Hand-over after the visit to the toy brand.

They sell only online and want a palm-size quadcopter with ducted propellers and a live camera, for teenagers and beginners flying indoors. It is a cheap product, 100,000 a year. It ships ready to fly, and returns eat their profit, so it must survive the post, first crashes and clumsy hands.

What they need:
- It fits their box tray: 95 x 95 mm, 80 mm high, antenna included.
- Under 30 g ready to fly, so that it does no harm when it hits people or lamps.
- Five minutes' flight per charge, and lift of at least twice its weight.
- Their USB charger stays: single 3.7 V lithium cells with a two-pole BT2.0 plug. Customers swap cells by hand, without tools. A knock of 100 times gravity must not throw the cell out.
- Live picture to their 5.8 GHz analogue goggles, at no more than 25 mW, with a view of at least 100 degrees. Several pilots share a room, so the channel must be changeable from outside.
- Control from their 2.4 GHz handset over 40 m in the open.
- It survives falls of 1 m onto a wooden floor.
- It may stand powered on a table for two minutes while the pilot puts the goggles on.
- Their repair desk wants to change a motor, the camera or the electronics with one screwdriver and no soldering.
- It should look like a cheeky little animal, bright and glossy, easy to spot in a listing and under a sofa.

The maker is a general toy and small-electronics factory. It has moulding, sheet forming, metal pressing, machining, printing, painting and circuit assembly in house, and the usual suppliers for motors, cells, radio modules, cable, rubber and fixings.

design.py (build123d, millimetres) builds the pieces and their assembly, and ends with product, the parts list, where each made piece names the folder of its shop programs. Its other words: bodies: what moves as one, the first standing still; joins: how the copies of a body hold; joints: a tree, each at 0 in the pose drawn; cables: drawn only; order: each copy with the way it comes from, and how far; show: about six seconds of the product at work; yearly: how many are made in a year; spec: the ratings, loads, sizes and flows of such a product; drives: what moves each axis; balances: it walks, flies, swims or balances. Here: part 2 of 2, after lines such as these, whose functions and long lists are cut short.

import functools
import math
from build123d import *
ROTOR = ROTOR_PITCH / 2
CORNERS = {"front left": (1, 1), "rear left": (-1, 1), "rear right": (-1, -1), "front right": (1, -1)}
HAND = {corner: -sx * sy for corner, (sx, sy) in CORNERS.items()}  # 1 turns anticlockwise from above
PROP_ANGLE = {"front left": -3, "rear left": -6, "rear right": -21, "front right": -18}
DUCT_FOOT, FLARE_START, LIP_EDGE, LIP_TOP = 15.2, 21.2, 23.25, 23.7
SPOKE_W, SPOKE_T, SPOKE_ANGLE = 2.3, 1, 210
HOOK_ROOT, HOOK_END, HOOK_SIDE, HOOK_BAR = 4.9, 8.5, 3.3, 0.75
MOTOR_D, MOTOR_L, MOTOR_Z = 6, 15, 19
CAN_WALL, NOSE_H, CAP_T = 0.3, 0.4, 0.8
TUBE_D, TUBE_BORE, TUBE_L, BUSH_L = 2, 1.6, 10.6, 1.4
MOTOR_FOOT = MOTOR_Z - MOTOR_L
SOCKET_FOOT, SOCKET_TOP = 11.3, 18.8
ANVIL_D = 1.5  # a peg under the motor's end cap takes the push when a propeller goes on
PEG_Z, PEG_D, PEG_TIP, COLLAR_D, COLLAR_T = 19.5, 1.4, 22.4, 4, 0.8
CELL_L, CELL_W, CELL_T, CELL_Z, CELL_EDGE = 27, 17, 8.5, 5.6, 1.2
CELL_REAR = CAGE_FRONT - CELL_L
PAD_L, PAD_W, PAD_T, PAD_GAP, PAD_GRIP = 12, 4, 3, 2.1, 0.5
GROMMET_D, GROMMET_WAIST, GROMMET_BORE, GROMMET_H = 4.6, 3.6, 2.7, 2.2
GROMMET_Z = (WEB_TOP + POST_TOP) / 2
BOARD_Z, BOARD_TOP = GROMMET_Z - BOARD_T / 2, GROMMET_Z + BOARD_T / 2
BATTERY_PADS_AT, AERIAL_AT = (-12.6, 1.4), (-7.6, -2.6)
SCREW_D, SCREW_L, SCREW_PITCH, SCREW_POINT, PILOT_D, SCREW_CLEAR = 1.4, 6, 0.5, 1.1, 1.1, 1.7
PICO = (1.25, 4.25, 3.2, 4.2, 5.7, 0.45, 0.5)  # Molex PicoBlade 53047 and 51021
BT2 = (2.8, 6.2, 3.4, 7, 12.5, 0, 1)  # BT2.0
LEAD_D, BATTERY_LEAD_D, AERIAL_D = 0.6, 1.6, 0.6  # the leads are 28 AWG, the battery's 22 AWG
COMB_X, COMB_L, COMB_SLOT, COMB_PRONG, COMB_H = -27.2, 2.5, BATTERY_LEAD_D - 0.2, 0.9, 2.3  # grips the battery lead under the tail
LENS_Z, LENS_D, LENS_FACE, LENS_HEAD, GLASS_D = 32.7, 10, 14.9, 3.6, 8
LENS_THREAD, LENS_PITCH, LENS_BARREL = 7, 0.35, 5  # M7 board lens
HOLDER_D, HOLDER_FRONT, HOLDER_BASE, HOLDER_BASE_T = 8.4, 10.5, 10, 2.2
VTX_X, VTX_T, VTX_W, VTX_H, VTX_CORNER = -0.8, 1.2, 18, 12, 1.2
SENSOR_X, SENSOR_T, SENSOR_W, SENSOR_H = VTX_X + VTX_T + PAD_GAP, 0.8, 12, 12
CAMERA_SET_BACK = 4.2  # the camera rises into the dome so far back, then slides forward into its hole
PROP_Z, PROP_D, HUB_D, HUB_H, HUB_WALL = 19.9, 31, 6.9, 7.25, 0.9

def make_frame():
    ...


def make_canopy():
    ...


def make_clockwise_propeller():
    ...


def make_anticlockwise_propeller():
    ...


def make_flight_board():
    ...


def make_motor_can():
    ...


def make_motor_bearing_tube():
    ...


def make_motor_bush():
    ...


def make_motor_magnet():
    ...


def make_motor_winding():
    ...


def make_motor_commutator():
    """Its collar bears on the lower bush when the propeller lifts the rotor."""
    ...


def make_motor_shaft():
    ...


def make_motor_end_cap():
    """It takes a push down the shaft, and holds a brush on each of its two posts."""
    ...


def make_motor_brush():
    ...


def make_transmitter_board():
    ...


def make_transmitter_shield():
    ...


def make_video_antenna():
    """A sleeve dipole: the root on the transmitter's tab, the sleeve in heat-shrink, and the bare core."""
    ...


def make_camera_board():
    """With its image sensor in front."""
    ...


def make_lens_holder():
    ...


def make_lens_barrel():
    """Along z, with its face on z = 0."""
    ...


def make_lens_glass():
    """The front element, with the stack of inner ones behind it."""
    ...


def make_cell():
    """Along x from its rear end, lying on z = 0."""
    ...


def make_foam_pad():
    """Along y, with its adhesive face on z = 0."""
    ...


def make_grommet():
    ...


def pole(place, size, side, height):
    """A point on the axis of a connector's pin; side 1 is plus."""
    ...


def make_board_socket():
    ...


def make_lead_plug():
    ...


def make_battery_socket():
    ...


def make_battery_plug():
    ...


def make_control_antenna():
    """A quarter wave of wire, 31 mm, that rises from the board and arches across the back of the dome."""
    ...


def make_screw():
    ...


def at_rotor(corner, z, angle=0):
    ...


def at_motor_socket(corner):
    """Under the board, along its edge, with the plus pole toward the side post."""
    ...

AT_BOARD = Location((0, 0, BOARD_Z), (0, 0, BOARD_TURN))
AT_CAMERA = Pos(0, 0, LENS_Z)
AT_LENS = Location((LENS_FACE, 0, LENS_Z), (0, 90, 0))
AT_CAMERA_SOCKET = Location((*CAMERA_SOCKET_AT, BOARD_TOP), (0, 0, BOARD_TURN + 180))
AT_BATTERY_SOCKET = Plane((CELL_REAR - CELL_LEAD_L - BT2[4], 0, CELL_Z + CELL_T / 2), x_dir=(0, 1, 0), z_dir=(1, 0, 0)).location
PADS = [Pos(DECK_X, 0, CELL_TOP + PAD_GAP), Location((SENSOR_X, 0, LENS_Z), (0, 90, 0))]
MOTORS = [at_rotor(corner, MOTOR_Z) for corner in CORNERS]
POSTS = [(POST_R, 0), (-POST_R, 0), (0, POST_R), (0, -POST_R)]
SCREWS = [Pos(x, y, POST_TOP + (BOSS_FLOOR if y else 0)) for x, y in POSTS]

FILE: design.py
if __name__ == "__main__":
    clockwise, anticlockwise, screw = make_clockwise_propeller(), make_anticlockwise_propeller(), make_screw()
    can, tube, bush, magnet = make_motor_can(), make_motor_bearing_tube(), make_motor_bush(), make_motor_magnet()
    cap, brush, shaft, winding, commutator = make_motor_end_cap(), make_motor_brush(), make_motor_shaft(), make_motor_winding(), make_motor_commutator()
    board_socket, lead_plug, grommet, pad = make_board_socket(), make_lead_plug(), make_grommet(), make_foam_pad()
    assembly = Compound(children=[
        Location() * make_frame(),  # Frame-1
        Location() * make_canopy(),  # Canopy-1
        *[at_rotor(c, PROP_Z, PROP_ANGLE[c]) * clockwise for c in CORNERS if HAND[c] < 0],  # Clockwise propeller
        *[at_rotor(c, PROP_Z, PROP_ANGLE[c]) * anticlockwise for c in CORNERS if HAND[c] > 0],  # Anticlockwise propeller
        *[place * can for place in MOTORS],  # Motor can
        *[place * tube for place in MOTORS],  # Motor bearing tube
        *[place * Pos(0, 0, z) * bush for place in MOTORS for z in (NOSE_H, BUSH_L - TUBE_L)],  # Motor bush
        *[place * magnet for place in MOTORS],  # Motor magnet
        *[place * cap for place in MOTORS],  # Motor end cap
        *[place * Rot(0, 0, turn) * brush for place in MOTORS for turn in (0, 180)],  # Motor brush
        *[place * shaft for place in MOTORS],  # Motor shaft
        *[place * winding for place in MOTORS],  # Motor winding
        *[place * commutator for place in MOTORS],  # Motor commutator
        AT_BOARD * make_flight_board(),  # Flight board-1
        *[Pos(x, y, GROMMET_Z) * grommet for x, y in POSTS],  # Board grommet
        *[at_motor_socket(c) * board_socket for c in CORNERS],  # Motor socket
        *[at_motor_socket(c) * lead_plug for c in CORNERS],  # Motor plug
        AT_CAMERA_SOCKET * board_socket,  # Camera socket-1
        AT_CAMERA_SOCKET * lead_plug,  # Camera plug-1
        Pos(*AERIAL_AT, BOARD_TOP) * make_control_antenna(),  # Control antenna-1
        AT_CAMERA * make_transmitter_board(),  # Video transmitter board-1
        AT_CAMERA * make_transmitter_shield(),  # Video transmitter shield-1
        AT_CAMERA * make_video_antenna(),  # Video antenna-1
        AT_CAMERA * make_camera_board(),  # Camera board-1
        AT_CAMERA * make_lens_holder(),  # Lens holder-1
        AT_LENS * make_lens_barrel(),  # Lens barrel-1
        AT_LENS * make_lens_glass(),  # Lens glass-1
        Pos(CELL_REAR, 0, CELL_Z) * make_cell(),  # Battery cell-1
        *[place * pad for place in PADS],  # Foam pad
        AT_BATTERY_SOCKET * make_battery_socket(),  # Battery socket-1
        AT_BATTERY_SOCKET * make_battery_plug(),  # Battery plug-1
        *[place * screw for place in SCREWS],  # Screw
    ])


# ---------------------------------------------------------------- leads

def point(place, way):
    return ["frame", [round(v, 2) for v in place], [round(v, 3) for v in Vector(*way).normalized()]]


def motor_lead(corner, side):
    """Out of the leg's window, up the socket, over the spoke's hook, under the duct and up to the plug."""
    sx, sy = CORNERS[corner]
    spoke = Plane((ROTOR, ROTOR, 0), x_dir=Vector(1, 0).rotate(Axis.Z, SPOKE_ANGLE))
    y, bend, low, start = -0.525 * side * LEAD_D, 3 * LEAD_D, DUCT_FOOT - LEAD_D, ANVIL_D / 2 + LEAD_D
    beside = y - SPOKE_W / 2 - 1.15 * LEAD_D
    way = [((start, y, MOTOR_FOOT), (0, 0, -1)), ((start + bend, y, MOTOR_FOOT - bend), (1, 0, 0)), ((start + 2 * bend, y, MOTOR_FOOT), (0, 0, 1)),
           ((4.4, beside + 0.4, SOCKET_FOOT), (0, -0.1, 1)), ((5.7, beside, DUCT_FOOT + 0.6), (0.55, 0, 1)), ((HOOK_END - 0.3, beside, DUCT_FOOT + SPOKE_T + 0.9), (1, 0, 0)),
           ((13, beside, low), (1, 0, -0.1)), ((18.5, beside, low - LEAD_D), (1, 0.2, -0.25))]
    way = [(spoke.from_local_coords(at), spoke.from_local_coords(along) - spoke.origin) for at, along in way]
    contact = point(pole(at_motor_socket(corner), PICO, side, PICO[4]), (0, 0, 1))
    return [*[point((sx * at.X, sy * at.Y, at.Z), (sx * along.X, sy * along.Y, along.Z)) for at, along in way], contact]


def battery_lead(side):
    """From the board's rear pads over the rear screw, through the comb, out under the tail, and round into the socket."""
    pad, pin = Vector(BATTERY_PADS_AT[0], side * BATTERY_PADS_AT[1], BOARD_TOP), pole(AT_BATTERY_SOCKET, BT2, side, 0)
    grip = Vector(COMB_X, side * (COMB_SLOT + COMB_PRONG) / 2, PEG_Z + BATTERY_LEAD_D / 2)
    bend = (grip.Z - pin.Z) / 2
    top = pad + Vector(-bend, 0, bend)
    return [point(pad, (0, 0, 1)), point(top, (-1, 0, 0)), point((top + grip) / 2, (-0.28, 0, -1)), point(grip, (-1, 0, 0)), point((pin.X, grip.Y, grip.Z), (-1, 0, 0)),
            point(pin + Vector(-bend, 0, bend), (0, 0, -1)), point(pin, (1, 0, 0))]


def cell_lead(side):
    pin = pole(AT_BATTERY_SOCKET, BT2, side, BT2[4])
    return [point((CELL_REAR, pin.Y, pin.Z), (-1, 0, 0)), point(pin, (-1, 0, 0))]


def video_lead(core):
    """From the camera under the transmitter and up its back, long enough for the two to go in one after the other."""
    y, bend, start = 1.05 * core * LEAD_D, 3 * LEAD_D, SENSOR_X + SENSOR_T / 2
    foot, back, pad = LENS_Z - SENSOR_H / 2, VTX_X - 2 * bend, LENS_Z + VTX_H / 2 - 1.2
    way = [((start, foot), (0, -1)), ((start - bend, foot - bend), (-1, 0)), ((back + bend, foot - bend), (-1, 0)), ((back, foot), (0, 1)),
           ((back, pad - bend), (0, 1)), ((back + bend, pad), (1, 0)), ((VTX_X, pad), (1, 0))]
    return [point((x, y, z), (u, 0, w)) for (x, z), (u, w) in way]


def camera_lead(side):
    """With a loop across the dome, so that it can be plugged while the canopy is off."""
    pin, bend, turn = pole(AT_CAMERA_SOCKET, PICO, side, PICO[4]), 4 * LEAD_D, -6
    low, high, pad = pin.Z + bend, pin.Z + 3 * bend, 3.6 + 0.6 * side * LEAD_D
    way = [((pin.Y - bend, low), (-1, 0)), ((turn, low), (-1, 0)), ((turn - bend, low + bend), (0, 1)), ((turn, high), (1, 0)), ((0, high), (1, 0))]
    return [point(pin, (0, 0, 1)), *[point((pin.X, *at), (0, *along)) for at, along in way], point((VTX_X, pad, high), (1, 0, 0))]


# ---------------------------------------------------------------- product

MOTOR = "coreless brushed motor 0615, 6 x 15, shaft 0.8, 3.7 V, 17000 rpm/V"
CAMERA = "FPV camera 1000 TVL, 12 x 12, with its M7 lens of 120 degrees focused and locked, 3 to 5.5 V 0.11 A"
TRANSMITTER = "5.8 GHz 25 mW video transmitter, 18 x 12, with whip antenna, 3 to 5.5 V 0.23 A"
CELL = "lithium polymer pouch cell 851725, 3.7 V, 240 mAh, 35C, 8.5 x 17 x 27 over its protection board, with two leads"
RED, BLACK = "#e8141c plastic", "black plastic"
LEAD_COLOURS = {-1: ("red pvc", "blue pvc"), 1: ("white pvc", "black pvc")}
NUMBER = {corner: k for k, corner in enumerate(CORNERS, 1)}
PROPELLER = {"front left": "Clockwise propeller-1", "rear left": "Anticlockwise propeller-1", "rear right": "Clockwise propeller-2", "front right": "Anticlockwise propeller-2"}
ROTOR_PARTS = {corner: [f"Motor {part}-{k}" for part in ("shaft", "winding", "commutator")] for corner, k in NUMBER.items()}
STATOR_PARTS = {corner: [f"Motor {part}-{k}" for part in ("can", "bearing tube", "magnet", "end cap")] + [f"Motor {part}-{n}" for part in ("bush", "brush") for n in (2 * k - 1, 2 * k)]
                for corner, k in NUMBER.items()}
CAMERA_PARTS = ["Camera board-1", "Lens holder-1", "Lens barrel-1", "Lens glass-1"]
TRANSMITTER_PARTS = ["Video transmitter board-1", "Video transmitter shield-1", "Video antenna-1"]


def spin(turns):
    return {f"{corner} rotor": HAND[corner] * 360 * turns[k] for k, corner in enumerate(CORNERS)}


product = {
    "name": "Micro FPV ducted quadcopter, toy drone",
    "yearly": 100000,
    "pieces": {
        "Frame": {"folder": "frame", "material": "PP", "finish": BLACK},
        "Canopy": {"folder": "canopy", "material": "ABS", "finish": RED},
        "Clockwise propeller": {"folder": "clockwise_propeller", "material": "PA6", "finish": RED},
        "Anticlockwise propeller": {"folder": "anticlockwise_propeller", "material": "PA6", "finish": RED},
        "Flight board": {"folder": "flight_board", "material": "FR4", "finish": BLACK},
        "Motor can": {"bought": MOTOR, "material": "steel, nickel plated", "finish": "nickel", "grams": 0.66},
        "Motor bearing tube": {"bought": MOTOR, "material": "brass", "finish": "brass", "grams": 0.1},
        "Motor bush": {"bought": MOTOR, "material": "sintered bronze", "finish": "bronze", "grams": 0.014},
        "Motor magnet": {"bought": MOTOR, "material": "neodymium", "finish": "steel", "grams": 0.62},
        "Motor end cap": {"bought": MOTOR, "material": "PBT", "finish": "white plastic", "grams": 0.03},
        "Motor brush": {"bought": MOTOR, "material": "silver alloy", "finish": "brass", "grams": 0.003},
        "Motor shaft": {"bought": MOTOR, "material": "stainless steel", "finish": "steel", "grams": 0.07},
        "Motor winding": {"bought": MOTOR, "material": "copper", "finish": "copper", "grams": 0.22},
        "Motor commutator": {"bought": MOTOR, "material": "PBT with silver alloy segments", "finish": "brass", "grams": 0.03},
        "Motor socket": {"bought": "Molex PicoBlade 53047-0210 socket, 2 pole, 2.5 A", "material": "PA66", "finish": "white plastic", "grams": 0.05},
        "Motor plug": {"bought": "Molex PicoBlade 51021-0200 plug, 2 pole, 2 A with 28 AWG", "material": "PBT", "finish": "white plastic", "grams": 0.04},
        "Camera socket": {"bought": "Molex PicoBlade 53047-0210 socket, 2 pole, 2.5 A", "material": "PA66", "finish": "white plastic", "grams": 0.05},
        "Camera plug": {"bought": "Molex PicoBlade 51021-0200 plug, 2 pole, 2 A with 28 AWG", "material": "PBT", "finish": "white plastic", "grams": 0.04},
        "Control antenna": {"bought": "insulated antenna wire 0.6 x 31, 2.4 GHz", "material": "copper wire in pvc", "finish": "white pvc", "grams": 0.03},
        "Video transmitter board": {"bought": TRANSMITTER, "material": "FR4", "finish": BLACK, "grams": 0.8},
        "Video transmitter shield": {"bought": TRANSMITTER, "material": "tin plate", "finish": "nickel", "grams": 0.3},
        "Video antenna": {"bought": TRANSMITTER, "material": "coaxial cable in heat-shrink", "finish": BLACK, "grams": 0.3},
        "Camera board": {"bought": CAMERA, "material": "FR4", "finish": "green plastic", "grams": 0.6},
        "Lens holder": {"bought": CAMERA, "material": "PC", "finish": BLACK, "grams": 0.3,
                        "threads": [{"male": False, "d": LENS_THREAD, "pitch": LENS_PITCH, "from": [HOLDER_FRONT, 0, 0], "to": [SENSOR_X + SENSOR_T + HOLDER_BASE_T, 0, 0]}]},
        "Lens barrel": {"bought": CAMERA, "material": "PC", "finish": BLACK, "grams": 0.4,
                        "threads": [{"male": True, "d": LENS_THREAD, "pitch": LENS_PITCH, "from": [0, 0, -LENS_HEAD], "to": [0, 0, -LENS_HEAD - LENS_BARREL]}]},
        "Lens glass": {"bought": CAMERA, "material": "glass", "finish": "#3a2c4a glass", "grams": 0.5},
        "Battery cell": {"bought": CELL, "material": "foil pouch, lithium polymer", "finish": "#d8d5c4 plastic", "grams": 6.4},
        "Battery socket": {"bought": "BT2.0 socket with 1 mm pins, 2 pole, 9 A, on a 22 AWG lead", "material": "PA66", "finish": "white plastic", "grams": 0.25},
        "Battery plug": {"bought": "BT2.0 plug, 2 pole, 9 A", "material": "PA66", "finish": "white plastic", "grams": 0.25},
        "Board grommet": {"bought": f"flight board damping grommet {GROMMET_D} x {GROMMET_H} for a {GROMMET_WAIST} hole, 30 Shore A", "material": "silicone", "finish": "black rubber", "grams": 0.02},
        "Foam pad": {"bought": f"self-adhesive EPDM foam strip {PAD_W} x {PAD_T}, half-round, {PAD_L} long, 4 N at 30 %, for 120 C", "material": "foam", "finish": "black foam", "grams": 0.015},
        "Screw": {"bought": f"thread-forming screw for plastics PWA {SCREW_D} x {SCREW_L}, washer head, cross recess", "material": "steel", "finish": "blackened steel", "grams": 0.11,
                  "threads": [{"male": True, "d": SCREW_D, "pitch": -SCREW_PITCH, "from": [0, 0, 0], "to": [0, 0, -SCREW_L]}]},
    },
    "bodies": {"frame": ["Frame-1"], **{f"{corner} rotor": [PROPELLER[corner], *ROTOR_PARTS[corner]] for corner in CORNERS}},
    "joins": [
        *[[f"Motor can-{k}", "Frame-1", "press"] for k in NUMBER.values()],
        *[[PROPELLER[corner], f"Motor shaft-{k}", "press"] for corner, k in NUMBER.items()],
        *[[f"Motor socket-{k}", "Flight board-1", "solder"] for k in NUMBER.values()],
        *[[f"Motor plug-{k}", f"Motor socket-{k}", "press"] for k in NUMBER.values()],
        ["Camera socket-1", "Flight board-1", "solder"],
        ["Camera plug-1", "Camera socket-1", "press"],
        ["Control antenna-1", "Flight board-1", "solder"],
        ["Video transmitter board-1", "Canopy-1", "press"],  # the camera's foam pad clamps it in its grooves, and the frame's two pins stop it from below
        ["Lens glass-1", "Lens barrel-1", "press"],  # the elements lie behind a retaining rim
        ["Lens barrel-1", "Lens holder-1", "glue"],  # the camera's maker locks the focus with a drop on the thread,
        ["Lens holder-1", "Camera board-1", "glue"],  # and seals the holder over the sensor
        ["Foam pad-1", "Frame-1", "press"],
        ["Foam pad-2", "Camera board-1", "glue"],  # by its own adhesive
        ["Battery cell-1", "Frame-1", "snap"],
        ["Battery plug-1", "Battery socket-1", "press"],
    ],
    "joints": [{"name": f"{corner} rotor", "type": "hinge", "on": "frame", "moves": f"{corner} rotor", "at": [sx * ROTOR, sy * ROTOR, MOTOR_Z], "axis": [0, 0, 1]}
               for corner, (sx, sy) in CORNERS.items()],
    # 0.56 mN m per ampere: 0.8 A lasting, 1.6 A at peak, both estimated. The speed is without load; the propeller holds it to about half
    "drives": [{"joint": f"{corner} rotor", "by": [f"Motor can-{k}", f"Motor shaft-{k}"], "rated": 0.00045, "peak": 0.0009, "speed": 61000 * 6, "brake": False}
               for corner, k in NUMBER.items()],
    "balances": True,
    # VBAT: the cell, 3.7 V and 8.4 A, through its own lead, the BT2.0 pair (9 A) and the 22 AWG battery lead to J1. There is no switch: pulling the plug stops all.
    #   Motors, 0.8 A each and 1.6 A at peak: MOSFETs Q1 to Q4 (5.7 A), each with a shunt that U1 reads, sockets J2 to J5, two 28 AWG leads each (2 A).
    #   Video transmitter and camera, 0.34 A: MOSFET Q5, socket J6, two leads to the transmitter, and three on to the camera (supply, ground, video).
    # +2V8: regulator U4 from VBAT, 0.25 A: controller U1, gyro and accelerometer U2, radio U3 and the lamps, all on the board.
    # The controller's firmware, which cuts the motors when the signal is lost or one of them jams, and the video when they
    # have stood still for 130 s, is no part of this design.
    "cables": [
        *[{"d": LEAD_D, "finish": colour, "through": motor_lead(corner, side)} for corner in CORNERS for side, colour in zip((1, -1), LEAD_COLOURS[HAND[corner]])],
        *[{"d": BATTERY_LEAD_D, "finish": colour, "through": lead(side)} for lead in (battery_lead, cell_lead) for side, colour in ((1, "red silicone"), (-1, "black silicone"))],
        *[{"d": LEAD_D, "finish": colour, "through": camera_lead(side)} for side, colour in ((1, "red pvc"), (-1, "black pvc"))],
        *[{"d": LEAD_D, "finish": colour, "through": video_lead(core)} for core, colour in ((1, "red pvc"), (0, "black pvc"), (-1, "yellow pvc"))],
    ],
    # Motors, transmitter and cell come with their plugs on their leads, and the battery socket's lead is soldered to the board
    # before that goes in; here each has the step in which it is plugged
    "order": [
        {"put": ["Frame-1"]},
        {"put": ["Foam pad-1"], "from": [0, 0, -1], "travel": 20},
        *[{"put": STATOR_PARTS[corner] + ROTOR_PARTS[corner], "from": [0, 0, 1], "travel": 30} for corner in CORNERS],
        # The motors are plugged while the board is held above the ducts; their leads' slack is hooked over the spokes once it is down
        {"group": "board", "steps": [
            {"put": ["Flight board-1"]},
            {"put": [f"Motor socket-{k}" for k in NUMBER.values()], "from": [0, 0, -1], "travel": 10},
            {"put": ["Camera socket-1", "Control antenna-1"], "from": [0, 0, 1], "travel": 10},
            {"put": [f"Board grommet-{k}" for k in NUMBER.values()], "from": [0, 0, 1], "travel": 10},
            {"put": [f"Motor plug-{k}" for k in NUMBER.values()], "from": [0, 0, -1], "travel": 6}]},
        {"put": ["@board"], "from": [0, 0, 1], "travel": 10},
        {"put": ["Screw-1", "Screw-2"], "from": [0, 0, 1], "travel": 15},
        {"group": "camera", "steps": [
            {"put": CAMERA_PARTS},
            {"put": ["Foam pad-2"], "from": [-1, 0, 0], "travel": 10}]},
        # The camera goes in whole; the transmitter slides up its grooves behind it, to their stop, and locks it on its seat
        {"group": "head", "steps": [
            {"put": ["Canopy-1"]},
            {"put": ["@camera"], "path": [[-CAMERA_SET_BACK, 0, 0], [0, 0, -25]]},
            {"put": TRANSMITTER_PARTS, "from": [0, 0, -1], "travel": 55}]},
        {"put": ["Camera plug-1"], "from": [0, 0, 1], "travel": 15},
        {"put": ["@head"], "from": [0, 0, 1], "travel": 25},
        {"put": ["Screw-3", "Screw-4"], "from": [0, 0, 1], "travel": 25},
        {"put": list(PROPELLER.values()), "from": [0, 0, 1], "travel": 15},
        {"put": ["Battery cell-1", "Battery plug-1"], "from": [-1, 0, 0], "travel": 60},
        {"put": ["Battery socket-1"], "from": [-1, 0, 0], "travel": 8},
    ],
    "show": [
        {"light": True, "seconds": 0.5},
        {"move": spin((1, 1, 1, 1)), "seconds": 1.2},
        {"move": spin((5, 5, 5, 5)), "seconds": 1.2, "steady": True},
        {"move": spin((8, 10, 10, 8)), "seconds": 1.1, "steady": True},
        {"move": spin((13, 13, 15, 11)), "seconds": 1.1, "steady": True},
        {"move": spin((17, 17, 19, 15)), "seconds": 1.2, "steady": True},
    ],
    "spec": {"size": [83.5, 83.5, None], "grams": 28.3, "volts": 3.7, "watts": 9.9, "run_hours": 0.085},
}
